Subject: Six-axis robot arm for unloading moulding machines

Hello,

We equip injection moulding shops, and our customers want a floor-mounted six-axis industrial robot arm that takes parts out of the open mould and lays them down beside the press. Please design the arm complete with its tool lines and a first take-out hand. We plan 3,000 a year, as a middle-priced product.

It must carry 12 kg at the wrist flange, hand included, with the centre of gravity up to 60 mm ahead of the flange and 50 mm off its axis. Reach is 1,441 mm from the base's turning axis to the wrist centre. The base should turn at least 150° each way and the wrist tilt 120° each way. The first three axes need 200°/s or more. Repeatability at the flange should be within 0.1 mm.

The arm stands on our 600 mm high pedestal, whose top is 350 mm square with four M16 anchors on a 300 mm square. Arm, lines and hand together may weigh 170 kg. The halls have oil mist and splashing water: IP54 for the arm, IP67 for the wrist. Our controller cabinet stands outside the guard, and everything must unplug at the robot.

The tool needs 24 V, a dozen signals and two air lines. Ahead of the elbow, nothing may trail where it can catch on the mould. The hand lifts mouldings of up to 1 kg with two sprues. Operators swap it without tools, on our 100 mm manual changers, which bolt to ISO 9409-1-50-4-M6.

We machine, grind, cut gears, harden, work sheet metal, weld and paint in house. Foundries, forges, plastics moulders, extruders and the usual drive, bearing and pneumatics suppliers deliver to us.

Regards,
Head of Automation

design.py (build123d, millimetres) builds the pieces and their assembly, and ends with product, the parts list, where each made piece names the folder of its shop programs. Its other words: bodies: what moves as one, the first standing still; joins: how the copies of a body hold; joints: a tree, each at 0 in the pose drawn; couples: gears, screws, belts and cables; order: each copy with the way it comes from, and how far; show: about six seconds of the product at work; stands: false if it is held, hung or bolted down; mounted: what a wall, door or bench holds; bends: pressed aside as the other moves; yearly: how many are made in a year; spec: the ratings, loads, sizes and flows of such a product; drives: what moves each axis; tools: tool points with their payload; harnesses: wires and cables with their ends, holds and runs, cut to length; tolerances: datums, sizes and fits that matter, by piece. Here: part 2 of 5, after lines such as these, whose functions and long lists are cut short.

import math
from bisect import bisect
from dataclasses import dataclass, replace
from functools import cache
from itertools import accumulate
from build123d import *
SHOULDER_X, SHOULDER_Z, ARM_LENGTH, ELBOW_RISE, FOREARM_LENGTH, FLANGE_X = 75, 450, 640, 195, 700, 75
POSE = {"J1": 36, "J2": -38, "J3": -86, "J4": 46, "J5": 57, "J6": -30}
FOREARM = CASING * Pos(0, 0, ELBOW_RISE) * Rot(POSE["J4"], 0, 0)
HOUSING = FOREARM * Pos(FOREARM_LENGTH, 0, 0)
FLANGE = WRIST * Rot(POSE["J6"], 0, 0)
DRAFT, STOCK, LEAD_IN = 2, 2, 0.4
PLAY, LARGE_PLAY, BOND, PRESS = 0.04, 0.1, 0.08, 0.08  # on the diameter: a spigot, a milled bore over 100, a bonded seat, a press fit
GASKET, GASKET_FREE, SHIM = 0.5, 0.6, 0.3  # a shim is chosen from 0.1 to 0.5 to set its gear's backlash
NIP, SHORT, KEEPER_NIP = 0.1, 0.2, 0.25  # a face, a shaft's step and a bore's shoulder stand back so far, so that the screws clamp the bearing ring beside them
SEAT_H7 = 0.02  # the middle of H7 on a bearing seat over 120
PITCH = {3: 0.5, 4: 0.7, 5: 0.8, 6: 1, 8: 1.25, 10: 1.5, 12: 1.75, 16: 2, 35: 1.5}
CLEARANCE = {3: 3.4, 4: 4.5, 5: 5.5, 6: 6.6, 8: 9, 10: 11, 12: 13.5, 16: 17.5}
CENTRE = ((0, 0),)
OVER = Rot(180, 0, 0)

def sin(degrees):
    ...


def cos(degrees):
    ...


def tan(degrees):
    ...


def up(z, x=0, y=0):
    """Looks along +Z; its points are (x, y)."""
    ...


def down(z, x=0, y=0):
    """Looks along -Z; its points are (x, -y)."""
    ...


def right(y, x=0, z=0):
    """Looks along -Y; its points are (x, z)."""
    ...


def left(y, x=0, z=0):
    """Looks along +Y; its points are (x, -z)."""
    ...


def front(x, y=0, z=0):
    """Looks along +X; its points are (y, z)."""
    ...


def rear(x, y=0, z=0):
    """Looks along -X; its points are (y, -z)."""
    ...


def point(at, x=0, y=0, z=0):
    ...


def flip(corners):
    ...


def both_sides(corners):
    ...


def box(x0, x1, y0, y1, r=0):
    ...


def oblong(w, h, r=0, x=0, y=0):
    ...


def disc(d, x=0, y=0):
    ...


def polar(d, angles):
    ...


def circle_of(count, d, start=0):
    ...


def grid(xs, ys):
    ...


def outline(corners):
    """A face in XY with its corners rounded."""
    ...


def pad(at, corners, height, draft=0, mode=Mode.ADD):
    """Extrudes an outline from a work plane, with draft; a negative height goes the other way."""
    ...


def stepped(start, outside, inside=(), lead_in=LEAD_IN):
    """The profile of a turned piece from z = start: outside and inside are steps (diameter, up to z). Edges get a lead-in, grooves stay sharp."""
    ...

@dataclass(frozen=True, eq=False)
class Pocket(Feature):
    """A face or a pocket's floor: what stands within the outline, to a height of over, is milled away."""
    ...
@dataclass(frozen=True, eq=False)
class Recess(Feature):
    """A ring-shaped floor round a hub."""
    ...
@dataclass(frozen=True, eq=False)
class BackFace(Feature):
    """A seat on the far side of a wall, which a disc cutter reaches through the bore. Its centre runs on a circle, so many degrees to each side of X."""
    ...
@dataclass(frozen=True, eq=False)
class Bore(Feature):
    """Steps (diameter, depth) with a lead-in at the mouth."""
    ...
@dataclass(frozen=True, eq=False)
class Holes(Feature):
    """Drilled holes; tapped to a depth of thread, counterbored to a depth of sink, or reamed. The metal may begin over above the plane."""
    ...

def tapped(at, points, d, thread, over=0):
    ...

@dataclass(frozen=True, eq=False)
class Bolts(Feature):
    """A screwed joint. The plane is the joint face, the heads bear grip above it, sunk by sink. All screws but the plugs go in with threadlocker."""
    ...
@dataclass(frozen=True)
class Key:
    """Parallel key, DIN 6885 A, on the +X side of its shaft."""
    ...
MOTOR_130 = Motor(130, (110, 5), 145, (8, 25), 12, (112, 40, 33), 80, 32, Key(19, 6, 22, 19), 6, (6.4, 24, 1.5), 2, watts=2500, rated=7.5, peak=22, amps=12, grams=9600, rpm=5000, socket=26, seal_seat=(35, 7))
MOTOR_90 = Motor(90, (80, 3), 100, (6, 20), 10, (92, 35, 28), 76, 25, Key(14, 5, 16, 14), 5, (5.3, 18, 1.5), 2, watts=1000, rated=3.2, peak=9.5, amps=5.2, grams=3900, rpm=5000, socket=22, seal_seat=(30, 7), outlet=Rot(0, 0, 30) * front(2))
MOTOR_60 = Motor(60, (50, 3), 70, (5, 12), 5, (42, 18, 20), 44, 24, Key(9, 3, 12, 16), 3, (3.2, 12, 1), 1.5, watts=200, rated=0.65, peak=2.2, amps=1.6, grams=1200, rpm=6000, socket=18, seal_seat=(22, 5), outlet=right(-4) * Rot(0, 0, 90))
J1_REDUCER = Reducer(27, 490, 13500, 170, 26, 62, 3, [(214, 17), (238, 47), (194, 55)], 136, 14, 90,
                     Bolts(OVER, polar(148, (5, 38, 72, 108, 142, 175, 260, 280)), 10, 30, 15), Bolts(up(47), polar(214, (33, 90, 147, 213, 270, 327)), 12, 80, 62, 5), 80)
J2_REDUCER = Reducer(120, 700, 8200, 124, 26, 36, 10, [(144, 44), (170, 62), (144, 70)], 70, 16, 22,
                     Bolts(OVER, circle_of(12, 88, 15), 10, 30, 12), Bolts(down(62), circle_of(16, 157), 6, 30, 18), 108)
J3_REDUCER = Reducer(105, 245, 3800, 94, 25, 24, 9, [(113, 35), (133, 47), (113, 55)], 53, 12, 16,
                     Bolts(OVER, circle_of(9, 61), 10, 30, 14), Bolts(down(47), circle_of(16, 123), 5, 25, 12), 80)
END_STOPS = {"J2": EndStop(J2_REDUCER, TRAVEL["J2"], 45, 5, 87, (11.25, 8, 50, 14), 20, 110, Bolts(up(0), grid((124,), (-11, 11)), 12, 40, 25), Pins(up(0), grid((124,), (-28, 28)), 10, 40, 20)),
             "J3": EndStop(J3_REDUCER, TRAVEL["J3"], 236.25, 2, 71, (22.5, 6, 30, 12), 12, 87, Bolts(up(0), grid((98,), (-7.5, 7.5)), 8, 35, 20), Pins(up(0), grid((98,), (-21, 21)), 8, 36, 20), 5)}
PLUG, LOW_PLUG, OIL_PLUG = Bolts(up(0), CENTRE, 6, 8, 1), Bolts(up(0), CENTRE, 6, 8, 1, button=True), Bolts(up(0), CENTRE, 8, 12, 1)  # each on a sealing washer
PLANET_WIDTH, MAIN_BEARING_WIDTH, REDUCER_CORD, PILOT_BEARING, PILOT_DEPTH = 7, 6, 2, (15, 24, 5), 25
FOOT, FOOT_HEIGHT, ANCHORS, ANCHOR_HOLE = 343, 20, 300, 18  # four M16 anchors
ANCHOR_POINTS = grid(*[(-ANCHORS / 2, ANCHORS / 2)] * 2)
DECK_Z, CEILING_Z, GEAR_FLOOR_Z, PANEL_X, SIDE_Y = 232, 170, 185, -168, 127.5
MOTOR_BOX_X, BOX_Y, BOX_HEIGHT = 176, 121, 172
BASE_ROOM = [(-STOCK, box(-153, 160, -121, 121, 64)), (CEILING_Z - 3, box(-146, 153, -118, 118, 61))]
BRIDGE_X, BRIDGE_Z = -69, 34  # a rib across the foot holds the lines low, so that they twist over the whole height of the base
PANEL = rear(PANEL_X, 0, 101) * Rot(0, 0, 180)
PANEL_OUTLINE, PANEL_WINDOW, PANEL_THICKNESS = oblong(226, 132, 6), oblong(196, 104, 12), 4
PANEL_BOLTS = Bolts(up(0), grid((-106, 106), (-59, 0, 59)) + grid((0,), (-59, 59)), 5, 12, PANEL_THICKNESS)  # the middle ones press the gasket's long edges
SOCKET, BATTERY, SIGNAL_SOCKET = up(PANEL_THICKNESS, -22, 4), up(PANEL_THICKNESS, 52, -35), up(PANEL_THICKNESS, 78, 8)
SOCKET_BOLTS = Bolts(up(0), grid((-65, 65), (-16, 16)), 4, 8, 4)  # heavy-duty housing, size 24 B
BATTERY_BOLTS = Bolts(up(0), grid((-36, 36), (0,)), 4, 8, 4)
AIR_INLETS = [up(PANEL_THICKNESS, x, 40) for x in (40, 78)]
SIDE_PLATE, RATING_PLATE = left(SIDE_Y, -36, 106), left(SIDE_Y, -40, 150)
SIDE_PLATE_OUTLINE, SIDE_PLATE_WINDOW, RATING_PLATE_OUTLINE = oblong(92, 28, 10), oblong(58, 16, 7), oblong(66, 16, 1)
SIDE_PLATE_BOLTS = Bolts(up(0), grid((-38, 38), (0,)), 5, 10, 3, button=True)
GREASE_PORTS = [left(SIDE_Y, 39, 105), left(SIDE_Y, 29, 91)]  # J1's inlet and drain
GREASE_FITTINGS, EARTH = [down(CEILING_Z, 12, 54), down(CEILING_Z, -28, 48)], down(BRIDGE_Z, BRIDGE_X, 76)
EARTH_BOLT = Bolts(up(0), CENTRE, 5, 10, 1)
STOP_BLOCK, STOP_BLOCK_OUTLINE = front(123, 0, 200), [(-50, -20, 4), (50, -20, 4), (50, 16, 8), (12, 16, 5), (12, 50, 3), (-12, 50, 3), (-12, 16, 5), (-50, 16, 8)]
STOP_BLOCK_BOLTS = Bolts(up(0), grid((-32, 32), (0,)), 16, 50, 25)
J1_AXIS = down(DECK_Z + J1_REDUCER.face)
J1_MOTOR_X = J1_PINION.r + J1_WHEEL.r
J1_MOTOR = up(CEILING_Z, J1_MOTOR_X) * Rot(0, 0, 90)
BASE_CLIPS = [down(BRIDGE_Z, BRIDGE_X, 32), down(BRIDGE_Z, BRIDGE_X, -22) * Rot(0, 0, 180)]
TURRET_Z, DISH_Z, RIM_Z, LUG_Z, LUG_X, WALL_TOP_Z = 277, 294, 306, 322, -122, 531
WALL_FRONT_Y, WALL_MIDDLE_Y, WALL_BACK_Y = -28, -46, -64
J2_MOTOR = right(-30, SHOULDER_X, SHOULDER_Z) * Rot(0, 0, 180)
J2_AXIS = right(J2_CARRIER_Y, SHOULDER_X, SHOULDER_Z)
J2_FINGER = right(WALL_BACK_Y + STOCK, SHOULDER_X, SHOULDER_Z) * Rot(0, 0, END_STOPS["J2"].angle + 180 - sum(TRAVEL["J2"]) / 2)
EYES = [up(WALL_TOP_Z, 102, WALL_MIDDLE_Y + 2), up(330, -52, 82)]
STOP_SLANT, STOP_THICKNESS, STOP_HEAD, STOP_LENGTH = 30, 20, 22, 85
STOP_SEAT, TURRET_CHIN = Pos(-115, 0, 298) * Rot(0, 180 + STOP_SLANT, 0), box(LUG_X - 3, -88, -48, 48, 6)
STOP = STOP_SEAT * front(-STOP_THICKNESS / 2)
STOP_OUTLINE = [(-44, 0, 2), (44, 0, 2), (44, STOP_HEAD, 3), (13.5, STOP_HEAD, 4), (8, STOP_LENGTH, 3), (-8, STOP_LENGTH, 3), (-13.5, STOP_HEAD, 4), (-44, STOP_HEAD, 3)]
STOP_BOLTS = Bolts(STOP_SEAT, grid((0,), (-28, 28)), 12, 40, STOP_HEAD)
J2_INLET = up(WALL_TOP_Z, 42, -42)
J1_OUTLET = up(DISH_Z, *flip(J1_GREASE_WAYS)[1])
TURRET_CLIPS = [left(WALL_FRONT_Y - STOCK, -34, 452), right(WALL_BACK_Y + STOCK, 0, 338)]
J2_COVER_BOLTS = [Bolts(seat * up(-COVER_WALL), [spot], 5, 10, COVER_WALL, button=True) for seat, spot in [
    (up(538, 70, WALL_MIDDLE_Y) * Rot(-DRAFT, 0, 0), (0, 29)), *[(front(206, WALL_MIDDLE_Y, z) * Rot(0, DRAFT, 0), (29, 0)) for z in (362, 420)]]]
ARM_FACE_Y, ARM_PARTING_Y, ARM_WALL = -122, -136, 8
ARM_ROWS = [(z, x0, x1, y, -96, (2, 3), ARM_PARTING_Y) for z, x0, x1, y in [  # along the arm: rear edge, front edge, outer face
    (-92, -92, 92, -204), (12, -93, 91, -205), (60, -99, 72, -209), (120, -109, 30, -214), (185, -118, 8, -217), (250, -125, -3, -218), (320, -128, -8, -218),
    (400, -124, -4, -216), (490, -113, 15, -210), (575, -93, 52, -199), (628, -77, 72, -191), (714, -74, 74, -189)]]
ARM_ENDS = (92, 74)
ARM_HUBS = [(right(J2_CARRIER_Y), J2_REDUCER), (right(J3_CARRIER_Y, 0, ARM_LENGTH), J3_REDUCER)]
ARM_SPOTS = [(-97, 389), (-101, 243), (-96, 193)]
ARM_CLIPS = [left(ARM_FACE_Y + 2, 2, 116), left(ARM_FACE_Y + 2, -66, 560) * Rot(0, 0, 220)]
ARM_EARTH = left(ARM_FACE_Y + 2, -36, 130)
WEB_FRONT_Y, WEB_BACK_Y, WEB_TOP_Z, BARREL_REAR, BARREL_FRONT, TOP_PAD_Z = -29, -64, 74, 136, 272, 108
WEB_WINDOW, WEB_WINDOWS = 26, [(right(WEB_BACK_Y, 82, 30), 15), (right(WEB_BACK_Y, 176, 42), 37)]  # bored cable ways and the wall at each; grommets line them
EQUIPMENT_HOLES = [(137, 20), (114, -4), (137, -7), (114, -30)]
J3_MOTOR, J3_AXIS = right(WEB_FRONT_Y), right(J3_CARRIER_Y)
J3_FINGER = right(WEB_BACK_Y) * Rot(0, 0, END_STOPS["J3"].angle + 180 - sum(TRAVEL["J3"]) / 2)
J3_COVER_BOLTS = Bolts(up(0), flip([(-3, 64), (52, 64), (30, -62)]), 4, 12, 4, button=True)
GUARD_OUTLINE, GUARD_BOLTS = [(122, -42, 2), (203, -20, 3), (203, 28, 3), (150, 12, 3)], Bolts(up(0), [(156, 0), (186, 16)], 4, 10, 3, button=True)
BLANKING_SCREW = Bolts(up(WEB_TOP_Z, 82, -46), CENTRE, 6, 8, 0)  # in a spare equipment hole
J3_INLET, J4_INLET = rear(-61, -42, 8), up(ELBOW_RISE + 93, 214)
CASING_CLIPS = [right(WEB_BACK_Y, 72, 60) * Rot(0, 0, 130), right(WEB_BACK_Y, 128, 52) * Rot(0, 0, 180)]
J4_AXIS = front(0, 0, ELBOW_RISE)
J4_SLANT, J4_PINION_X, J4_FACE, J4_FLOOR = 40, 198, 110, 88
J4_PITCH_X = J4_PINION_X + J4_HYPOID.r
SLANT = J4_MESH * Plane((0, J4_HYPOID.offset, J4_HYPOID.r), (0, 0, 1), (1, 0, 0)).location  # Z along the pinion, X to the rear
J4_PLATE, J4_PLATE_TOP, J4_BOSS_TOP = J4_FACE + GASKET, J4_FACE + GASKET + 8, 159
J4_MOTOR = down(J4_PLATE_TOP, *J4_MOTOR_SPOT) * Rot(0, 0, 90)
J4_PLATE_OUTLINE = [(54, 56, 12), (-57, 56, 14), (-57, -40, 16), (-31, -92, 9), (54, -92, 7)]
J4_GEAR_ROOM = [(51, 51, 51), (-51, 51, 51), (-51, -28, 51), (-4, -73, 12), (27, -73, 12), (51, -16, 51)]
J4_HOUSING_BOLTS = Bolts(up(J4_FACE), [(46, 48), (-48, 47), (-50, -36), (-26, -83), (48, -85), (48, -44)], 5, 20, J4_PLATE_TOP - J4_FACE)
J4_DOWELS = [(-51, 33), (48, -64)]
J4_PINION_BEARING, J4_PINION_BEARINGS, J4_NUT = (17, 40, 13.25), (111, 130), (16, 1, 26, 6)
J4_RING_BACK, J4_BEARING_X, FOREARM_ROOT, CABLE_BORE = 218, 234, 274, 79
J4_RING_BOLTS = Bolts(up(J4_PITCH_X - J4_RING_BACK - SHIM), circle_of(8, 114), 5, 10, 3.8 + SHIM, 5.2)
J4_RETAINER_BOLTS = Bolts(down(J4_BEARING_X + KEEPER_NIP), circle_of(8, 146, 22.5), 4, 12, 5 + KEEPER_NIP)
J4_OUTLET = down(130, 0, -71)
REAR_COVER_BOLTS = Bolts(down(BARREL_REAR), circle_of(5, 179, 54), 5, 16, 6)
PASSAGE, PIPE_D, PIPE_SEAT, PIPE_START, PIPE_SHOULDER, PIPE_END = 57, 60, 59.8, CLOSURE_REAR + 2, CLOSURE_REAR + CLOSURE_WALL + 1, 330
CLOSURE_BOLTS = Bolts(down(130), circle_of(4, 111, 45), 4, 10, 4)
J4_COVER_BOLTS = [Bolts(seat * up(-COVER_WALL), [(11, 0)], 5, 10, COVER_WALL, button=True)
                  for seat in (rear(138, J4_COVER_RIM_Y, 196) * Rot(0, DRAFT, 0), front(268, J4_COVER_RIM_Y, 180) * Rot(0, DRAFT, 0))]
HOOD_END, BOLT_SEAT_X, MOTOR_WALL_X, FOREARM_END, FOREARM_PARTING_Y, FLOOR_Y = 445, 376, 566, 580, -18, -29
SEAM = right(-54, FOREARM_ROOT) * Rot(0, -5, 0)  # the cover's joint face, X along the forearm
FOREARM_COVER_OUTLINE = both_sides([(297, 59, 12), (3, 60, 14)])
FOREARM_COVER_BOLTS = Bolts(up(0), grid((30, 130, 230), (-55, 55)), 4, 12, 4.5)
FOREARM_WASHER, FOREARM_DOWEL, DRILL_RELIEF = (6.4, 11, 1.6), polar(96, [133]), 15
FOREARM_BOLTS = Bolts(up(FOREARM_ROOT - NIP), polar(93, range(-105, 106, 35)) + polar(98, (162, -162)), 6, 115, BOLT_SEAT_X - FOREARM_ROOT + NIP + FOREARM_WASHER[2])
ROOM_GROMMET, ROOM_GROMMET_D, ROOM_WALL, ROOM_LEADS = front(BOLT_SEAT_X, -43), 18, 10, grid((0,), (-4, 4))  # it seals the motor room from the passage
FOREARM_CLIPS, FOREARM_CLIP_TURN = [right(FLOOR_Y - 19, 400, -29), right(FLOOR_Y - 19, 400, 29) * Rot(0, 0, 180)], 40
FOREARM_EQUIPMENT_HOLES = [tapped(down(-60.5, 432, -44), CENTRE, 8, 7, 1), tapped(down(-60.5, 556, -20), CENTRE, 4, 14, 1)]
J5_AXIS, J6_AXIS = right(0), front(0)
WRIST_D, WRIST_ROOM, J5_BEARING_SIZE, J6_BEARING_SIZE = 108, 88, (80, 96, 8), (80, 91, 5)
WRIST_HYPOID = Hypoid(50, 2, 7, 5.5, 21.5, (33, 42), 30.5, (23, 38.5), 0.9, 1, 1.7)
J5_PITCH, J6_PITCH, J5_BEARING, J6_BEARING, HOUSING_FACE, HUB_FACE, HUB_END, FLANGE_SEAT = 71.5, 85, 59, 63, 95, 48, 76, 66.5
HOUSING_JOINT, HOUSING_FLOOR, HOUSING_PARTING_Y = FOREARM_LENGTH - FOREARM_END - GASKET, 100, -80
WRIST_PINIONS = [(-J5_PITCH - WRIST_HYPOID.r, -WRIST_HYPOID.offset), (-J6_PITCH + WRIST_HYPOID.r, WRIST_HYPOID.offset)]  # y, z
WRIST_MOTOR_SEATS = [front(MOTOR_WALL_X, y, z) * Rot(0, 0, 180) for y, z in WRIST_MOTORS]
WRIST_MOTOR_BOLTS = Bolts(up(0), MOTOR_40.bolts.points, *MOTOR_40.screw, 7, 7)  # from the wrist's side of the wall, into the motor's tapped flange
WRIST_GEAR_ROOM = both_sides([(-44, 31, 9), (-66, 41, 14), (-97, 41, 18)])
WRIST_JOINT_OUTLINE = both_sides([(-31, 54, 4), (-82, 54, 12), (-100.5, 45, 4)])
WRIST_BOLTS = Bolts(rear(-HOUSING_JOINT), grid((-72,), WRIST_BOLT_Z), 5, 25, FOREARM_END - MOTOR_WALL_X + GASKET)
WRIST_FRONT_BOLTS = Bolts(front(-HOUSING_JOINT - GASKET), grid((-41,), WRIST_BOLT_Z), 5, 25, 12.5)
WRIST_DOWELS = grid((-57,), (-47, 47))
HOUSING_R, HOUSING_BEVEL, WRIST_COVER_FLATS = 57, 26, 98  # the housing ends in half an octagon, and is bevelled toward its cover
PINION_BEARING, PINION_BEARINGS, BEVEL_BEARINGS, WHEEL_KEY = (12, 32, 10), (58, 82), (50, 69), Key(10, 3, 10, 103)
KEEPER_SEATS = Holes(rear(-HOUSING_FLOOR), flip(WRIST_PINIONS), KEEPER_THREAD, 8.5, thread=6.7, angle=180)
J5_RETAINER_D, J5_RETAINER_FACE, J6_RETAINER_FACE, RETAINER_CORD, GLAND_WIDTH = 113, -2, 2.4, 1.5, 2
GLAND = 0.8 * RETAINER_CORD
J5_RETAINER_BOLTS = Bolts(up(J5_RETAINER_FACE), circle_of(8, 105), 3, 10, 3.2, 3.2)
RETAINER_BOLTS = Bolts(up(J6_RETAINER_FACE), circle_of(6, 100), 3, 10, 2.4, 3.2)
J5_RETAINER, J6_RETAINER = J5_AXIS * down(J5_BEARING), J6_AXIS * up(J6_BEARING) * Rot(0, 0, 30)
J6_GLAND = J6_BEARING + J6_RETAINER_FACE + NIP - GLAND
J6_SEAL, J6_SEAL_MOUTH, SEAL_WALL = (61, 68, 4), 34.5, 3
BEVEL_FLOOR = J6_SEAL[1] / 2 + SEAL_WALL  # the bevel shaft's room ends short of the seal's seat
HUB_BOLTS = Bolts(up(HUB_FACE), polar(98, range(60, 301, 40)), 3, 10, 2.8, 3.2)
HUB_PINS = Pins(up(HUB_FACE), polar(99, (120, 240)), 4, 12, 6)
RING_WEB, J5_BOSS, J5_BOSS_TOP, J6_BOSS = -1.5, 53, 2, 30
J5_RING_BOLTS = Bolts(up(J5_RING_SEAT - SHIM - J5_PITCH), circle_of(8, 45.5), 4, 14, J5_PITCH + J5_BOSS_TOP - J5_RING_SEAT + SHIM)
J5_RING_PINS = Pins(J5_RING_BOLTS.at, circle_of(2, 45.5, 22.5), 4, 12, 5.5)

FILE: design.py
J6_RING_BACK, J6_RING_HUB = J6_PITCH + 6, J6_PITCH - HUB_END - SHIM
# The J6 ring gear is warmed and drawn onto its ground seat, which holds 60 N m without play; the peak is 26. The key clocks it, and two M4 holes take a puller.
J6_RING_KEY, J6_RING_GRIP = Key(16, 5, 12, 83.5), 0.03
J6_RING_PROFILE = stepped(J6_PITCH - J6_RING_BACK, [(84, WRIST_HYPOID.crest), (J6_BOSS, J6_RING_HUB)], [(J6_RING_KEY.shaft, J6_RING_HUB)], 0.3)
J6_PULLER_HOLES = tapped(up(RING_WEB), circle_of(2, 44, 90), 4, 6.5)
J5_RING_RECESS, J6_RING_RECESS = (Recess(up(RING_WEB), boss, 2 * WRIST_HYPOID.face[0], WRIST_HYPOID.crest - RING_WEB) for boss in (J5_BOSS, J6_BOSS))
J6_SPACER_PROFILE = stepped(BEVEL_BEARINGS[0] + 7, [(21, BEVEL_BEARINGS[1])], [(17.1, BEVEL_BEARINGS[1])], 0.2)
WRIST_COVER_BOLTS, WRIST_COVER_DRILLING = Bolts(up(HOUSING_FACE), circle_of(8, 97, 22.5), 3, 8, 3.5, button=True), 6.5  # two holes lie over the pinions, and end 1.5 short of the oil
WRIST_COVER_PROFILE = stepped(HOUSING_FACE - 3.5, [(WRIST_ROOM - PLAY, HOUSING_FACE - 2.5), (85.7, HOUSING_FACE - 0.5), (WRIST_ROOM - PLAY, HOUSING_FACE), (105, HOUSING_FACE + WRIST_COVER_BOLTS.grip)], lead_in=0.3)
WRIST_INLET, WRIST_OUTLET = J5_AXIS * up(99, -80), front(HOUSING_R - 2.5, -77)
BEVEL_TEETH, BEVEL_SPAN, BEVEL_FLANK, BEVEL_DEPTH = 44, (34, 44.5), 20, 1.05  # the depth in modules; the pair is lapped after hardening, and a shim behind the bevel shaft's head sets its backlash
BEVEL_CONE = [(37.2, 35.7), (43, 41.1), (43, 42), (41.5, 45)]  # from the teeth's small end round to their back
BEVEL_TOE = (39.1, BEVEL_FLOOR + 0.5)  # the bevel shaft's teeth begin further out, clear of the floor
BEVEL_SHAFT_PROFILE = [(0, BEVEL_TOE[1]), BEVEL_TOE, *BEVEL_CONE[1:], (13.5, 45),
                       *stepped(45, [(27, 48.5), (21, BEVEL_BEARINGS[0] - SHIM), (17, HUB_END - SHORT), (J6_RING_KEY.shaft + J6_RING_GRIP, J6_RING_BACK - SHORT)])[2:-1]]
J6_SHAFT_PROFILE = [(PASSAGE / 2, 31.6), (PASSAGE / 2 + 0.8, 30.8), (30.1, 30.8), (30.5, 31.2), (30.5, 35.7), *BEVEL_CONE, (41.5, 58), (40, 58),
                    (40, FLANGE_SEAT - 1.5), (39.7, FLANGE_SEAT - 1.2), (37.8, FLANGE_SEAT - 1.2), (37.8, FLANGE_SEAT - NIP), (PASSAGE / 2, FLANGE_SEAT - NIP)]
FLANGE_PROFILE = stepped(J6_BEARING, [(83, FLANGE_X)], [(80 + PLAY, FLANGE_SEAT), (PASSAGE, FLANGE_X)])
FLANGE_BOLTS = Bolts(up(FLANGE_SEAT - NIP), circle_of(8, 69, 22.5), 4, 10, 4 + NIP, 4.5)
FLANGE_DOWEL = polar(69, [0])
WRIST_RING = [(20, 27), (WRIST_D / 2, 28.5, 13), (WRIST_D / 2, J6_BEARING + J6_RETAINER_FACE + STOCK), (20, J6_BEARING + J6_RETAINER_FACE + STOCK)]
WRIST_BRIDGE = both_sides([(63, 26), (44, 51, 24), (6, 53)])
WRIST_DISC = [(0, 31), (12, 31), (13, 28.5), (WRIST_D / 2 - 0.3, 30.5, 6), (WRIST_D / 2 - 0.3, HUB_FACE + STOCK), (0, HUB_FACE + STOCK)]

# ---------------------------------------------------------------- take-out hand; Z from the flange's face, Y up
HAND = FLANGE * front(FLANGE_X)
SPACER_Z, CHANGER_PLATE_Z, CHANGER_Z, CHANGER_JOINT, STEM_FOOT_Z, STEM_Z, HAND_PLATE_Z = 16, 86, 98, 128, 156, 166, 388
SWIVEL_SEAT, SWIVEL_Z = 57, (3, SPACER_Z - 2)  # the conduit's end ring turns between the adapter's lip and the spacer
ADAPTER_PROFILE = stepped(-3, [(106, SPACER_Z)], [(83 + PLAY, 0), (52, SWIVEL_Z[0]), (SWIVEL_SEAT, SWIVEL_Z[1]), (60, SPACER_Z)])
ADAPTER_BOLTS = Bolts(up(0), circle_of(8, 69)[1:], 4, 16, 10, SPACER_Z - 10)
SPACER_PROFILE = stepped(SPACER_Z - 2, [(59.8, CHANGER_PLATE_Z)], [(44, CHANGER_PLATE_Z)])
SPACER_WINDOW = Holes(left(30, 0, 66), CENTRE, 24, 14, over=1)
CHANGER_PLATE_PROFILE = stepped(CHANGER_PLATE_Z, [(108, CHANGER_Z)], [(31.5, CHANGER_Z)], 0.8)
TIE_BOLTS = Bolts(up(SPACER_Z), circle_of(4, 88, 30), 6, 85, CHANGER_Z - SPACER_Z - 7, 7)
POST_D, POST_BORE = 12, 7  # four posts, ground as a set, take the tie bolts' preload and the hand's loads; the spacer, bonded to the changer plate, only shields the hoses
CHANGER_BOLTS = Bolts(up(CHANGER_Z), circle_of(4, 50, 45), 6, 25, 14, CHANGER_JOINT - CHANGER_Z - 14)  # ISO 9409-1-50-4-M6
STEM_FOOT_PROFILE = stepped(STEM_FOOT_Z, [(94, STEM_Z)], lead_in=0.8)
STEM_FOOT_BOLTS = Bolts(up(STEM_FOOT_Z), circle_of(4, 74), 6, 20, STEM_Z - STEM_FOOT_Z)
STEM_SECTION = (20, 50)
STEM_BOLTS = Bolts(down(STEM_Z), grid((0,), (-15, 15)), 6, 16, 3.5, 6.5)
HAND_PLATE_THICKNESS = 6
HAND_PLATE_BOLTS = Bolts(up(0), grid((0,), (-15, 15)), 6, 20, HAND_PLATE_THICKNESS)
CHANGER_TOP, PORT_BLOCK, PORT_PITCH, PORT_Y = 62, 20, 8, 56
CHANGER_PORTS = box(-25, 25, 40, CHANGER_TOP, 3)
# The end cups are set along their slots, and each sprue gripper by its nuts, to suit the moulding.
END_CUP_Y, GRIPPER_X, GRIPPER_Y, GRIPPER_SLOT, CUP_STEM, CUP_PORT, GRIPPER_PORT = 102, 20, 72, 6.2, 16, 28, 34
CUP_SHOULDER, GRIPPER_BARREL, GRIPPER_ROD = 10, 44, 78
CUPS = [[(-28, 19), (26, END_CUP_Y), (28, 19)], [(-28, -19), (6, -END_CUP_Y), (28, -19)]]  # the upper and the lower circuit
GRIPPERS, GRIPPER_SWITCH = [up(-28, GRIPPER_X, GRIPPER_Y), up(-5, GRIPPER_X, -GRIPPER_Y)], down(-26, -11)
HAND_PLATE_OUTLINE = both_sides([(40, 32, 4), (34, 40, 4), (34, 52, 4), (40, 58, 4), (40, GRIPPER_Y - GRIPPER_SLOT, 2), (GRIPPER_X - GRIPPER_SLOT, GRIPPER_Y - GRIPPER_SLOT, 6),
                                 (GRIPPER_X - GRIPPER_SLOT, GRIPPER_Y + GRIPPER_SLOT, 6), (40, GRIPPER_Y + GRIPPER_SLOT, 2), (40, 113, 6), (-14, 113, 8), (-40, 66, 12)])
HAND_PLATE_WINDOWS = [*[disc(8.4, x, y) for circuit in CUPS for x, y in circuit[::2]], *[oblong(32, 8.4, 4.1, 16, y) for y in (-END_CUP_Y, END_CUP_Y)],
                      *[disc(16, -12, y) for y in (-GRIPPER_Y, GRIPPER_Y)]]
MANIFOLDS, MANIFOLD_SIZE, MANIFOLD_INLET, MANIFOLD_OUTLETS, COLLAR = [down(0, -8, y) for y in (47, -47)], (56, 18, 22), -6, (-18, 6, 18), 6
MANIFOLD_BOLTS = Bolts(OVER, grid((-22, 22), (0,)), 4, 12, HAND_PLATE_THICKNESS, button=True)
TIE_MOUNT, TIE_MOUNT_HEIGHT = left(STEM_SECTION[1] / 2, 0, STEM_Z + 50), 4
# A steel angle on each side of the stem braces the plate. Its foot lies on the plate's back, and its leg on the stem.
ANGLE_SHEET, ANGLE_BEND, ANGLE_TOE, ANGLE_WIDTH = 3, 4.5, 38, 20
ANGLES, ANGLE_LEG = [OVER, OVER * Rot(0, 0, 180)], [(ANGLE_WIDTH / 2, 15, 3), (18, 22, 3), (18, 56, 4), (-18, 56, 4), (-18, 22, 3), (-ANGLE_WIDTH / 2, 15, 3)]
ANGLE_FOOT_BOLT = Bolts(up(0), [(30, 0)], 4, 10, ANGLE_SHEET, button=True)
ANGLE_LEG_BOLTS = Bolts(front(STEM_SECTION[0] / 2), grid((-10, 10), (30, 47)), 4, 12, ANGLE_SHEET, button=True)

# ---------------------------------------------------------------- dress pack
CLAMP_BORE, CLAMP_HEIGHT, SHEET, BEND_RADIUS = 49, 40, 5, 7.5
CLAMP_BOLTS = Bolts(OVER, grid((0,), (-26, 26)), 6, 20, SHEET)  # the conduit runs along X of a clamp
GIMBAL_HEIGHT, SLEEVE_END, CONDUIT_PLAY = 65, 42, 0.4
CLAMP_SWIVEL, GUIDE_SWIVEL = Rot(0, 0, -24) * Rot(0, 43, 0), Rot(0, -4, 15)
# A short hose leads from the guide behind the elbow into the J4 pipe. The forearm's hose begins there, and runs round the bend of J5 and through J6 to a swivel ring in the tool adapter.
# Only that ring holds it lengthwise. Its tail slides in the pipe and through a bush in the forearm: J5 draws it out into a loop, and a spring takes it back
RIB_PITCH, RIB_DEPTH, CONDUIT_WALL = 6, 2, 0.6
CONDUIT_LEAST_BEND, CONDUIT_STROKE = 100, 190  # the radius at which the hose's strip locks, and how far its tail can slide
ELBOW_RIBS, WRIST_RIBS = 24, 5
BEND_RIBS = math.ceil(CONDUIT_LEAST_BEND * math.radians(POSE["J5"]) / RIB_PITCH)
CONDUIT_BEND = BEND_RIBS * RIB_PITCH / math.radians(POSE["J5"])
CONDUIT = HOUSING * Rot(0, -POSE["J5"] / 2, 0)  # its YZ plane halves the bend
BEND_START_X = FOREARM_LENGTH - CONDUIT_BEND * tan(POSE["J5"] / 2)
# The bush is flat where the wrist motors' leads pass, and over the trough's floor, which keys it. A lip between both flats puts the spring's push on the motor room's wall
BUSH_X, BUSH_LENGTH, BUSH_BORE, BUSH_MOUTH, BUSH_FLARE, BUSH_PLAY = 352, 22, 49.8, 52.6, 7, 0.2  # it is set with elastic polyurethane adhesive
BUSH_FLAT_Y, BUSH_LIP_Y, BUSH_LIP, BUSH_SHOULDER = FLOOR_Y + 1, FLOOR_Y - 3, 4, BOLT_SEAT_X - ROOM_WALL - BUSH_X
BUSH_PROFILE = [*stepped(0, [(CABLE_BORE - BUSH_PLAY, BUSH_LENGTH)], lead_in=0.8)[:4],
                (BUSH_MOUTH / 2, BUSH_LENGTH), (BUSH_BORE / 2, BUSH_LENGTH - BUSH_FLARE), (BUSH_BORE / 2, LEAD_IN), (BUSH_BORE / 2 + LEAD_IN, 0)]
BUSH_CUTS = [Pocket(rear(y), flip(box(-45, 45, start, end, 6.5)), CABLE_BORE / 2 + y) for y, start, end in (
    (BUSH_LIP_Y, -7, BUSH_LENGTH + 7), (BUSH_FLAT_Y, -7, BUSH_SHOULDER - BUSH_LIP), (BUSH_FLAT_Y, BUSH_SHOULDER, BUSH_LENGTH + 7))]
SPRING_WIRE, SPRING_D, SPRING_COILS, SPRING_FREE, SPRING_SHORTEST = 2, 54.5, 13, 320, 38  # round the hose, pressed between ferrule and bush
FOREARM_RIBS = math.ceil((BEND_START_X - BUSH_X + SPRING_SHORTEST + CONDUIT_STROKE) / RIB_PITCH)
CONDUIT_TAIL_X = BEND_START_X - FOREARM_RIBS * RIB_PITCH
FERRULE_D, FERRULE_FLANGE, FERRULE_BORE = 56, 4, 40  # on the hose's tail; its flange runs in the J4 pipe
LINE_GUIDES = [FOREARM * front(BEND_START_X - ribs * RIB_PITCH) for ribs in (8, 28)]  # rings in the hose keep the lines off its ribs
LINE_RIDER, LINES_D = FOREARM * front(BEND_START_X - 60 * RIB_PITCH), 11  # a third ring is clamped on the lines, and slides with them in the hose
TURRET_BRACKET_OUTLINE, TURRET_CLAMP = [(-178, -26, 6), (-140, -26, 6), (-128, -6, 6), (-92, -6, 6), (-92, 54, 6), (-178, 54, 6)], up(SHEET, -160, 12)
TURRET_BRACKET_BOLTS = Bolts(up(0), grid((-101,), (4, 44)), 6, 16, SHEET)
ELBOW_HEEL_X, ELBOW_BRACKET_X, ELBOW_TOE_X, ELBOW_CLAMP = -50, -13, 52, up(ELBOW_RISE - CLAMP_HEIGHT, -34)
ELBOW_BRACKET_OUTLINE = [(-62, 60), (-30, 60), (-30, 92, 6), (38, 132, 6), (38, 170), (-62, 170)]
ELBOW_BRACKET_BOLTS = Bolts(up(WEB_TOP_Z), grid((18, 40), (-46,)), 6, 16, SHEET)
ARM_BRACKET_BOLTS = Bolts(up(0), grid((-45, 45), (0,)), 6, 16, SHEET)
BLADE_WIDTH, BRACKET_FOOT, BRACKET_TOE, BRACKET_LIP = 42, 116, 11, 26


@dataclass(frozen=True)
class ArmBracket:
    """An angle on the lower arm's rear edge. Its foot lies in XY with X along the edge, and its blade stands at blade_y."""
    x: float
    z: float
    slope: float
    lean: float
    clamp: float
    length: float
    blade_y: float

    @property
    def seat(self):
        return Pos(self.x, ARM_PARTING_Y, self.z) * Rot(0, self.slope - 90, 0)

    @property
    def clamp_seat(self):
        return left(self.blade_y) * Rot(0, 0, self.lean) * Pos(0, -self.clamp)

    @property
    def blade(self):
        """The blade's outline (x, z) beyond the bend."""
        half, root = BLADE_WIDTH / 2, SHEET + BEND_RADIUS

        def edge(s):
            return [(s * BRACKET_FOOT / 2, root), (s * BRACKET_FOOT / 2, BRACKET_LIP, 3), (BRACKET_LIP * tan(self.lean) + s * half / cos(self.lean), BRACKET_LIP, 4),
                    (self.length * sin(self.lean) + s * half * cos(self.lean), self.length * cos(self.lean) - s * half * sin(self.lean), 4)]

        return edge(1) + edge(-1)[::-1]


LOWER_BRACKET, UPPER_BRACKET = ArmBracket(-123, 201, -7, 6, 91, 131, -50), ArmBracket(-114, 497, 10, -13, 97, 176, -100)
ARM_OUTLETS = [Pos(0, -133.5) * Rot(0, LOWER_BRACKET.slope - 90, 0) * up(88, -6), Pos(0, -121.5, ARM_LENGTH) * Rot(0, UPPER_BRACKET.slope - 90, 0) * up(68.5, 1)]  # for grease
CLIP_BOLT = Bolts(up(0), CENTRE, 5, 10, 2, button=True)


# ---------------------------------------------------------------- what is machined on each casting
def oil_way(at, depth, over=5, thread=11):
    """A spot face and an M6 thread, drilled on into a gear room."""
    return Pocket(at, disc(14), over), Holes(at, CENTRE, PLUG.d, depth, thread)


BASE_FOOT_CUTS = [Pocket(down(0), oblong(FOOT + 20, FOOT + 20, 20)), Holes(down(0), ANCHOR_POINTS, ANCHOR_HOLE, FOOT_HEIGHT + 1)]

BASE_CUTS = [
    *[Pocket(down(FOOT_HEIGHT + 1) * Rot(0, 0, turn), box(FOOT / 2 - 1.5, FOOT / 2 + 21, -190, 190, 11), FOOT_HEIGHT + STOCK + 1) for turn in (0, 90)],  # locating edges
    Pocket(down(CEILING_Z, J1_MOTOR_X), oblong(94, 94, 11)),
    Bore(J1_MOTOR * OVER, [(80, 4), (37, 16)]),
    MOTOR_90.bolts.tapped().on(J1_MOTOR),
    J1_REDUCER.case_bolts.spot_faces().on(J1_AXIS), J1_REDUCER.case_bolts.clear_from_joint().on(J1_AXIS),
    *[cut.on(at) for at in BASE_CLIPS for cut in (Pocket(up(0), disc(30)), CLIP_BOLT.tapped())],
    *[Pocket(at, disc(26)) for at in GREASE_FITTINGS], Pocket(EARTH, disc(48)), *[tapped(at, CENTRE, 6, 13) for at in GREASE_FITTINGS], EARTH_BOLT.tapped().on(EARTH),
    Pocket(up(DECK_Z), disc(242)),
    Bore(up(DECK_Z), [(J1_REDUCER.spigot + LARGE_PLAY, 20), (136, DECK_Z - GEAR_FLOOR_Z), (72, DECK_Z - GEAR_FLOOR_Z + 8), (63, 66)]),
    Pocket(up(GEAR_FLOOR_Z), box(40, J1_MOTOR_X + 18.5, -19, 19, 18), 28),
    Holes(up(FOOT_HEIGHT + 1), ANCHOR_POINTS, 34, 3, angle=180),
    Pocket(PANEL * up(-GASKET), oblong(260, 156, 11), 8), PANEL_BOLTS.tapped().on(PANEL),
    Pocket(left(SIDE_Y, 4, 104), oblong(260, 152, 11)), SIDE_PLATE_BOLTS.tapped(12).on(SIDE_PLATE), *[tapped(at, CENTRE, 6, 14) for at in GREASE_PORTS],
    Pocket(SIDE_PLATE * up(-13), SIDE_PLATE_WINDOW, 14),
    Pocket(STOP_BLOCK, box(-62, 62, -20.5, 50, 11), 36), STOP_BLOCK_BOLTS.tapped().on(STOP_BLOCK),
]
TURRET_CUTS = [
    Pocket(down(TURRET_Z), disc(222)),
    Bore(down(TURRET_Z), [(J1_REDUCER.carrier, 2)]),
    J1_REDUCER.carrier_bolts.clear_from_joint().on(J1_AXIS), replace(J1_REDUCER.carrier_bolts, sink=31).spot_faces().on(J1_AXIS),
    Pocket(up(LUG_Z), box(-140, -70, -8, 110, 11), 4), TURRET_BRACKET_BOLTS.tapped().on(up(LUG_Z)),
    Pocket(EYES[0], disc(24), 9), Pocket(EYES[1], oblong(36, 36, 11), 3), *[tapped(at, CENTRE, 8, 15) for at in EYES], *oil_way(J2_INLET, 41), *oil_way(J1_OUTLET, 16),
    Pocket(STOP_SEAT, box(-STOP_THICKNESS / 2 - 0.5, 26, -66, 66, 11), 16), STOP_BOLTS.tapped(35),
    Pocket(J2_MOTOR * OVER, oblong(134, 134, 11), 24),
    Bore(J2_MOTOR * OVER, [(110, 16), (40, 29)]), MOTOR_130.bolts.tapped().on(J2_MOTOR),
    Pocket(right(WALL_BACK_Y + STOCK), box(-90, 175, 322, 545, 11), 4),
    Bore(J2_AXIS * up(4), [(J2_REDUCER.carrier, 4)]), J2_REDUCER.carrier_bolts.clear_from_joint().on(J2_AXIS),
    END_STOPS["J2"].bolts.tapped().on(J2_FINGER), END_STOPS["J2"].pins.seats().on(J2_FINGER),
    Pocket(TURRET_CLIPS[0], oblong(24, 46, 7, 0, 12), 12), *[CLIP_BOLT.tapped().on(at) for at in TURRET_CLIPS],
]
TURRET_JIG_HOLES = [bolt.tapped(over=1) for bolt in J2_COVER_BOLTS]
ARM_CUTS = [
    *[cut.on(axis) for axis, r in ARM_HUBS for cut in (
        Pocket(down(r.face), disc(r.case[1][0] + 16)), Bore(down(r.face), [(r.spigot + LARGE_PLAY, 9), (r.carrier + 2, 18), (PILOT_BEARING[1] + PLAY, PILOT_DEPTH)]), r.case_bolts.tapped())],
    *[stop.dog_pins.seats().on(axis) for (axis, _), stop in zip(ARM_HUBS, END_STOPS.values())],
    *[cut for at in ARM_OUTLETS for cut in oil_way(at, 27, 7)],
    *[Pocket(left(ARM_FACE_Y - 1.5, x, z), disc(18)) for x, z in ARM_SPOTS],
    tapped(left(ARM_FACE_Y), flip([*ARM_SPOTS, (-85, 437)]), 6, ARM_WALL + 2),
    *[cut.on(at) for at in (*ARM_CLIPS, ARM_EARTH) for cut in (Pocket(up(0), disc(26)), CLIP_BOLT.tapped(ARM_WALL + 2))],
    *[cut.on(b.seat) for b in (LOWER_BRACKET, UPPER_BRACKET) for cut in (Pocket(up(0), oblong(130, 32, 11), 7), ARM_BRACKET_BOLTS.tapped(20))],
]
J4_BORE = Bore(J4_AXIS * down(BARREL_REAR), [(162 + LARGE_PLAY, J4_BEARING_X + KEEPER_NIP - BARREL_REAR), (135 + SEAT_H7, J4_BEARING_X + 12 - BARREL_REAR)])
CASING_CUTS = [
    Pocket(right(WEB_BACK_Y), box(-80, 206, -90, 90, 11), 4), GUARD_BOLTS.tapped().on(right(WEB_BACK_Y)),
    Bore(right(WEB_BACK_Y), [(J3_REDUCER.carrier, 3)]), J3_REDUCER.carrier_bolts.clear_from_joint().on(J3_AXIS),
    END_STOPS["J3"].bolts.tapped().on(J3_FINGER), END_STOPS["J3"].pins.seats().on(J3_FINGER),
    *[CLIP_BOLT.tapped().on(at) for at in CASING_CLIPS], *[Bore(at, [(WEB_WINDOW, wall + 2)], 0.8) for at, wall in WEB_WINDOWS],
    Pocket(left(WEB_FRONT_Y), flip([(-80, -90, 11), (160, -90, 11), (160, 36, 11), (132, 56, 11), (132, 90, 11), (-80, 90, 11)]), 4),
    Bore(left(WEB_FRONT_Y), [(80, 18), (34, 33)]), MOTOR_90.bolts.tapped().on(J3_MOTOR),
    J3_COVER_BOLTS.tapped().on(left(WEB_FRONT_Y)), tapped(left(WEB_FRONT_Y), flip(EQUIPMENT_HOLES), 6, 12),
    Pocket(J4_AXIS * down(BARREL_REAR), [(-106, 99, 40), (106, 99, 40), (106, -120, 60), (-106, -120, 60)], 8),
    J4_BORE, REAR_COVER_BOLTS.tapped().on(J4_AXIS), *oil_way(J3_INLET, 25),
    Pocket(J4_AXIS * up(BARREL_FRONT), disc(170)), Bore(J4_AXIS * up(BARREL_FRONT), [(140, 9), (128, 27)]),
    Pocket(SLANT * up(J4_FACE), box(-84, 74, -100, 74, 11), 4), Pocket(SLANT * up(J4_FLOOR), J4_GEAR_ROOM, J4_FACE - J4_FLOOR + 1),
    Bore(SLANT * up(J4_FLOOR), [(27, 24)], 0), J4_HOUSING_BOLTS.tapped().on(SLANT), Holes(SLANT * up(J4_FACE), J4_DOWELS, 4, 8, reamed=True),
    Pocket(up(ELBOW_RISE + TOP_PAD_Z), box(120, 204, -50, 50, 11)), tapped(up(ELBOW_RISE + TOP_PAD_Z), grid((150, 172), (-20, 20)), 6, 12),
    Pocket(J4_INLET, disc(18), 12), OIL_PLUG.tapped(12).on(J4_INLET),
    Pocket(up(WEB_TOP_Z), box(-60, 104, -80, -12, 11)), ELBOW_BRACKET_BOLTS.tapped(), BLANKING_SCREW.tapped(),
]
CASING_JIG_HOLES = [J4_RETAINER_BOLTS.tapped().on(J4_AXIS), *[bolt.tapped(over=1) for bolt in J4_COVER_BOLTS]]
PINION_HOUSING_CUTS = [
    Pocket(down(J4_PLATE), box(-70, 68, -70, 104, 11)), Bore(down(J4_PLATE), [(40, J4_PINION_BEARINGS[0] + J4_PINION_BEARING[2] - J4_PLATE), (34, 20)]),
    Holes(down(J4_PLATE), flip(J4_HOUSING_BOLTS.points), CLEARANCE[5], 11), Holes(down(J4_PLATE), flip(J4_DOWELS), 4, 11, reamed=True),
    Pocket(up(J4_BOSS_TOP), box(-48, 48, -36, 56, 11)), Bore(up(J4_BOSS_TOP), [(40, J4_BOSS_TOP - J4_PINION_BEARINGS[1])]),
    Pocket(up(J4_PLATE_TOP), box(-72, 70, -106, -26, 11), 3), *[Pocket(up(J4_PLATE_TOP), disc(12, x, y), 3) for x, y in J4_HOUSING_BOLTS.points[:2]],
    Bore(J4_MOTOR * OVER, [(50, 3.5), (26, 9)]), MOTOR_60.bolts.tapped(8).on(J4_MOTOR),
]
FOREARM_CUTS = [
    Pocket(SEAM, box(-20, 298.5, -76, 76, 11), 24), FOREARM_COVER_BOLTS.tapped().on(SEAM),
    Pocket(right(FLOOR_Y - 4), box(MOTOR_WALL_X - 34, MOTOR_WALL_X, -55.8, 55.8, 6.2), 52),
    *[cut.on(at) for at in FOREARM_CLIPS for cut in (Pocket(up(0), disc(22)), CLIP_BOLT.tapped())],
    Pocket(right(FLOOR_Y - 4), box(BOLT_SEAT_X, BOLT_SEAT_X + 14, -27, 27, 5.2), 34),
    Pocket(rear(FOREARM_ROOT), oblong(146, 146, 30)), Bore(rear(FOREARM_ROOT), [(83, 4), (CABLE_BORE, BOLT_SEAT_X - ROOM_WALL - FOREARM_ROOT - 1)]),
    BackFace(rear(BOLT_SEAT_X), 56, 97, 50, 6), Holes(rear(FOREARM_ROOT), flip(FOREARM_DOWEL), 4, 8, reamed=True),
    Pocket(front(FOREARM_END), box(-114, 4, -70, 70, 11)),
    *[cut for at in WRIST_MOTOR_SEATS for cut in (Bore(at * up(14), [(30, 15)]), WRIST_MOTOR_BOLTS.clear().on(at))], WRIST_FRONT_BOLTS.tapped(14).on(Pos(FOREARM_LENGTH, 0, 0)),
    Holes(front(FOREARM_END), WRIST_BOLTS.points, CLEARANCE[5], 15), Holes(front(FOREARM_END), WRIST_DOWELS, 4, 8, reamed=True),
]
FOREARM_JIG_HOLES = [*FOREARM_EQUIPMENT_HOLES,  # the long screw holes are opened at the root for the drill's reach
                     replace(FOREARM_BOLTS.clear_from_joint(), d=7.5, depth=DRILL_RELIEF, angle=118).on(front(0)),
                     replace(FOREARM_BOLTS, grip=FOREARM_BOLTS.grip - DRILL_RELIEF).clear_from_joint().on(front(DRILL_RELIEF))]
FOREARM_COVER_CUTS = [Pocket(down(GASKET), box(-12, 312, -74, 74, 11)), FOREARM_COVER_BOLTS.clear_from_joint()]
HOUSING_CUTS = [
    Pocket(J5_RETAINER * J5_RETAINER_BOLTS.at, disc(126, 6), 6), Bore(J5_RETAINER * J5_RETAINER_BOLTS.at, [(J5_BEARING_SIZE[1], 6)]), J5_RETAINER_BOLTS.tapped().on(J5_RETAINER),
    *[Pocket(left(head.position.Y - 5.5, head.position.X, head.position.Z), oblong(34, 26, 3.2, 17, math.copysign(5.4, -head.position.Z)), 18) for head in WRIST_FRONT_BOLTS.heads()],
    Pocket(J5_AXIS * up(HOUSING_FACE), disc(120, 6), 7), Bore(J5_AXIS * up(HOUSING_FACE), [(WRIST_ROOM, 29)]), replace(WRIST_COVER_BOLTS.tapped(), depth=WRIST_COVER_DRILLING).on(J5_AXIS),
    *oil_way(WRIST_INLET, 22), *oil_way(WRIST_OUTLET, 16, thread=13),
    Pocket(rear(-HOUSING_JOINT), box(-114, -18, -68, 68, 11)), Pocket(rear(-HOUSING_FLOOR), WRIST_GEAR_ROOM, 20),
    *[Bore(rear(-HOUSING_FLOOR, y, z), [(PINION_BEARING[1], HOUSING_FLOOR - PINION_BEARINGS[0]), (24, HOUSING_FLOOR - PINION_BEARINGS[0] + 1), (18, 50), (15, 68)], 0) for y, z in WRIST_PINIONS],
    Holes(rear(-HOUSING_FLOOR, -78), CENTRE, 5.5, 58),  # the oil way between both gear rooms
    WRIST_BOLTS.tapped(), WRIST_FRONT_BOLTS.clear_from_joint(), Holes(rear(-HOUSING_JOINT), WRIST_DOWELS, 4, 8, reamed=True), KEEPER_SEATS,
]
WRIST_BODY_CUTS = [
    Pocket(J6_RETAINER * RETAINER_BOLTS.at, disc(120)), Bore(J6_RETAINER * RETAINER_BOLTS.at, [(J6_BEARING_SIZE[1] + 2 * GLAND_WIDTH, GLAND - NIP)], 0), RETAINER_BOLTS.tapped().on(J6_RETAINER),
    Bore(J6_AXIS * up(J6_GLAND), [(J6_BEARING_SIZE[1], J6_GLAND - J6_BEARING + J6_BEARING_SIZE[2]), (WRIST_ROOM, J6_GLAND - J6_SEAL_MOUTH)], 0.3),
    Bore(J6_AXIS * up(J6_SEAL_MOUTH), [J6_SEAL[1:], (63, 8.5)], 0.3),
    Pocket(J5_AXIS * up(HUB_FACE), disc(WRIST_D + 1), 8), Bore(J5_AXIS * up(HUB_FACE), [(WRIST_ROOM + 4.2, GLAND)], 0),
    Bore(J5_AXIS * up(HUB_FACE - GLAND), [(WRIST_ROOM, HUB_FACE - GLAND - BEVEL_FLOOR)], 0), HUB_BOLTS.tapped().on(J5_AXIS), HUB_PINS.seats().on(J5_AXIS),
]


# ---------------------------------------------------------------- what is milled and drilled on turned pieces
J6_RING_BOLT = Bolts(up(J6_RING_BACK - SHORT), CENTRE, 6, 12, MOTOR_130.washer[2] + SHORT, button=True)
J4_SHAFT_CUTS = [J4_RING_BOLTS.tapped().on(down(J4_PITCH_X)), FOREARM_BOLTS.tapped(), Holes(FOREARM_BOLTS.at, FOREARM_DOWEL, 4, 8, reamed=True)]
REAR_COVER_CUTS = [REAR_COVER_BOLTS.clear(), CLOSURE_BOLTS.tapped(), LOW_PLUG.tapped(13).on(J4_OUTLET)]
BEVEL_SHAFT_CUTS = [J6_RING_KEY.seat, J6_RING_BOLT.tapped()]
HUB_CUTS = [HUB_BOLTS.clear(), HUB_PINS.through(6), J5_RING_BOLTS.tapped().on(up(J5_PITCH)), J5_RING_PINS.seats().on(up(J5_PITCH))]
J5_RING_CUTS = [J5_RING_RECESS, J5_RING_BOLTS.clear(), J5_RING_PINS.through(J5_RING_BOLTS.grip, 0.02)]
WRIST_COVER_CUTS = [Pocket(down(HOUSING_FACE + 1.5), disc(28), 5), WRIST_COVER_BOLTS.clear_from_joint(),
                    *[Pocket(up(HOUSING_FACE - 0.2) * Rot(0, 0, turn), box(WRIST_COVER_FLATS / 2, 64, -30, 30, 6.5), 4.5) for turn in range(0, 360, 45)]]
FLANGE_CUTS = [FLANGE_BOLTS.clear(), ADAPTER_BOLTS.tapped(10).on(up(FLANGE_X)), Holes(up(FLANGE_X), FLANGE_DOWEL, 4, 7, reamed=True)]
ADAPTER_CUTS = [ADAPTER_BOLTS.clear(), TIE_BOLTS.tapped(), Holes(down(0), FLANGE_DOWEL, 4, 8, reamed=True)]
CHANGER_PLATE_CUTS = [replace(TIE_BOLTS.clear(), depth=CHANGER_Z - CHANGER_PLATE_Z + 0.5), CHANGER_BOLTS.tapped(CHANGER_Z - CHANGER_PLATE_Z + 2.5)]
STEM_CUTS = [STEM_BOLTS.tapped(), HAND_PLATE_BOLTS.tapped().on(up(HAND_PLATE_Z)), ANGLE_LEG_BOLTS.tapped(STEM_SECTION[0]).on(down(HAND_PLATE_Z))]


# ---------------------------------------------------------------- flat pieces
@dataclass(frozen=True)
class Sheet:
    thickness: float
    corners: list
    cutouts: list = ()
    drilled: list = ()


def screw_holes(bolts, at=Location()):
    return [disc(CLEARANCE[bolts.d], *point(at * head)[:2]) for head in bolts.heads()]


def through(thickness, places, d):
    return tapped(up(thickness), [point(at)[:2] for at in places], d, thickness + 2.5 * PITCH[d])


CONNECTOR_PANEL = Sheet(PANEL_THICKNESS, PANEL_OUTLINE, [*screw_holes(PANEL_BOLTS), oblong(108, 35, 3, *point(SOCKET)[:2]), oblong(58, 30, 14, *point(BATTERY)[:2]),
                                                         *[disc(12.4, *point(at)[:2]) for at in (*AIR_INLETS, SIGNAL_SOCKET)]],
                        [through(PANEL_THICKNESS, [*SOCKET_BOLTS.on(SOCKET).heads(), *BATTERY_BOLTS.on(BATTERY).heads()], 4)])
SIDE_PLATE_SHEET = Sheet(SIDE_PLATE_BOLTS.grip, SIDE_PLATE_OUTLINE, screw_holes(SIDE_PLATE_BOLTS))
RATING_PLATE_SHEET = Sheet(0.8, RATING_PLATE_OUTLINE)
J1_STOP = Sheet(STOP_THICKNESS, STOP_OUTLINE, drilled=[STOP_BOLTS.clear_from_joint().on(STOP.inverse())])
J1_STOP_BLOCK = Sheet(STOP_BLOCK_BOLTS.grip, STOP_BLOCK_OUTLINE, drilled=[STOP_BLOCK_BOLTS.clear()])
STOP_FINGERS = {axis: Sheet(stop.thickness, stop.finger, drilled=[stop.bolts.clear(), stop.pins.through(stop.thickness)]) for axis, stop in END_STOPS.items()}
STOP_DOGS = {axis: Sheet(stop.thickness, stop.dog, drilled=stop.dog_holes) for axis, stop in END_STOPS.items()}
TURRET_BRACKET = Sheet(SHEET, TURRET_BRACKET_OUTLINE, screw_holes(TURRET_BRACKET_BOLTS) + screw_holes(CLAMP_BOLTS, TURRET_CLAMP))
CABLE_GUARD = Sheet(GUARD_BOLTS.grip, GUARD_OUTLINE, screw_holes(GUARD_BOLTS))

HAND_PLATE = Sheet(HAND_PLATE_THICKNESS, HAND_PLATE_OUTLINE, [*HAND_PLATE_WINDOWS, *screw_holes(HAND_PLATE_BOLTS), *[hole for at in MANIFOLDS for hole in screw_holes(MANIFOLD_BOLTS, at)]],
                   [through(HAND_PLATE_THICKNESS, [head for at in ANGLES for head in ANGLE_FOOT_BOLT.on(at).heads()], ANGLE_FOOT_BOLT.d)])
J4_GASKET = Sheet(GASKET_FREE, J4_PLATE_OUTLINE, [J4_GEAR_ROOM, *screw_holes(J4_HOUSING_BOLTS), *[disc(4.5, *p) for p in J4_DOWELS]])
WRIST_GASKET = Sheet(GASKET_FREE, WRIST_JOINT_OUTLINE, [WRIST_GEAR_ROOM, *[disc(CLEARANCE[5], *p) for p in WRIST_BOLTS.points + WRIST_FRONT_BOLTS.points], *[disc(4.5, *p) for p in WRIST_DOWELS]])
J4_SHIM = Sheet(SHIM, disc(126), [disc(100.4), *screw_holes(J4_RING_BOLTS)])
J5_SHIM, J5_CLAMP_SHIM = (Sheet(SHIM, disc(d), [disc(38.4), *screw_holes(J5_RING_BOLTS), *[disc(4.2, *p) for p in J5_RING_PINS.points]]) for d in (83, 79))
FOREARM_GASKET = Sheet(GASKET_FREE, FOREARM_COVER_OUTLINE, [box(12, 288, -49, 49, 8), *screw_holes(FOREARM_COVER_BOLTS)])
PANEL_GASKET = Sheet(GASKET_FREE, PANEL_OUTLINE, [PANEL_WINDOW, *screw_holes(PANEL_BOLTS)])
SIDE_PLATE_GASKET = Sheet(GASKET_FREE, SIDE_PLATE_OUTLINE, [SIDE_PLATE_WINDOW, *screw_holes(SIDE_PLATE_BOLTS)])


# ---------------------------------------------------------------- the lower arm's lofted body
def section(x, y0, y1, z0, z1, n, mid, slope):
    """The outline across X at x: y0 to y1 wide at height mid, z0 to z1 high. n (above, below): 2 an ellipse, 3 full. Both halves lean in from mid by slope."""
    y, half, edges = (y0 + y1) / 2, (y1 - y0) / 2, []
    for high, power in zip((z1 - mid, z0 - mid), n):
        lean = min(slope * abs(high), 0.6 * half)
        turns = [k * math.pi / 400 for k in range(401)]
        rise = [abs(math.sin(t)) ** (2 / power) if 0 < k < 400 else 0 for k, t in enumerate(turns)]
        fine = [Vector(x, y + (half - lean * r) * math.copysign(abs(math.cos(t)) ** (2 / power), math.cos(t)), mid + high * r) for t, r in zip(turns, rise)]
        run = [0, *accumulate((b - a).length for a, b in zip(fine, fine[1:]))]
        spots = [(bisect(run, s := run[-1] * k / 12) - 1, s) for k in range(1, 12)]
        points = [fine[0], *(fine[i] + (fine[i + 1] - fine[i]) * ((s - run[i]) / (run[i + 1] - run[i])) for i, s in spots), fine[-1]]
        ways = [Vector(0, -lean, way * high).normalized() * (run[-1] / 12) for way in (1, -1)]
        edges.append(Edge.make_spline(points, ways, parameters=list(range(13)), scale=False))
    return Wire(edges)


def domed(row, depth):
    """Rows that close an end over depth."""
    x, y0, y1, z0, z1, n, mid = row
    y = (y0 + y1) / 2
    return [(x + depth * (1 - math.sqrt(1 - f * f)), y + (y0 - y) * f, y + (y1 - y) * f, mid + (z0 - mid) * f, mid + (z1 - mid) * f, n, mid)
            for f in (0.12, 0.2, 0.3, 0.4, 0.5, 0.6, 0.7, 0.8, 0.87, 0.93, 0.97, 0.99, 1)]


def even(rows, count=40):
    """Rows at even steps, on curves that pass through the given ones and never overshoot them."""
    flat = [(*r[:5], *r[5], r[6]) for r in rows]
    steps = [math.hypot(b[0] - a[0], max(abs(v - u) for u, v in zip(a[1:5], b[1:5]))) for a, b in zip(flat, flat[1:])]
    rates = [[(v - u) / h for u, v in zip(a, b)] for a, b, h in zip(flat, flat[1:], steps)]
    slopes = [rates[0], *([2 * p * q / (p + q) if p * q > 0 else 0 for p, q in zip(a, b)] for a, b in zip(rates, rates[1:])), rates[-1]]
    out = []
    for i in range(count):
        s, k = i * sum(steps) / (count - 1), 0
        while k < len(steps) - 1 and s > steps[k]:
            s, k = s - steps[k], k + 1
        t, h = s / steps[k], steps[k]
        r = [(1 + 2 * t) * (1 - t) ** 2 * a + t * (1 - t) ** 2 * h * p + t * t * (3 - 2 * t) * b + t * t * (t - 1) * h * q
             for a, b, p, q in zip(flat[k], flat[k + 1], slopes[k], slopes[k + 1])]
        out.append((*r[:5], (r[5], r[6]), r[7]))
    return out


@cache
def arm_body(wall=0):
    """The lower arm's outside, or with a wall the room in it."""
    def slopes(rows, k):
        a, b = rows[max(k - 1, 0)], rows[min(k + 1, len(rows) - 1)]
        return [math.hypot(1, (b[i] - a[i]) / (b[0] - a[0])) for i in range(1, 5)]

    rows = [(r[0], *(v + wall * s * way for v, s, way in zip(r[1:5], slopes(ARM_ROWS, k), (1, -1, 1, -1))), *r[5:]) for k, r in enumerate(ARM_ROWS)]
    first, last = (rows[0][0] + wall, *rows[0][1:]), (rows[-1][0] - wall, *rows[-1][1:])
    rows = even(domed(first, ARM_ENDS[0] - wall) + rows[1:-1] + domed(last, wall - ARM_ENDS[1])[::-1])
    with BuildPart() as body:
        add(Solid.make_loft([Plane.ZX * section(*r, tan(DRAFT) * min(max(slopes(rows, k)[:2]), 4)) for k, r in enumerate(rows)]))
        pad(left(ARM_FACE_Y - wall), oblong(600, 2000), 60, mode=Mode.SUBTRACT)
    return body.part


# ---------------------------------------------------------------- castings, as they leave the foundry
@cache
def base_room():
    with BuildPart() as room:
        loft([up(z) * outline(corners) for z, corners in BASE_ROOM], ruled=True)
        pad(up(-STOCK), box(PANEL_X + 15, -70, -108, 108, 12), 160, 1)
        pad(up(160), disc(58), GEAR_FLOOR_Z + 3 - 160, DRAFT)
        pad(up(-STOCK), box(70, MOTOR_BOX_X - 11, -110, 110, 12), 160, 1)
        pad(up(BRIDGE_Z - STOCK), oblong(18, 260, 0, BRIDGE_X), 17, DRAFT, Mode.SUBTRACT)
    return room.part
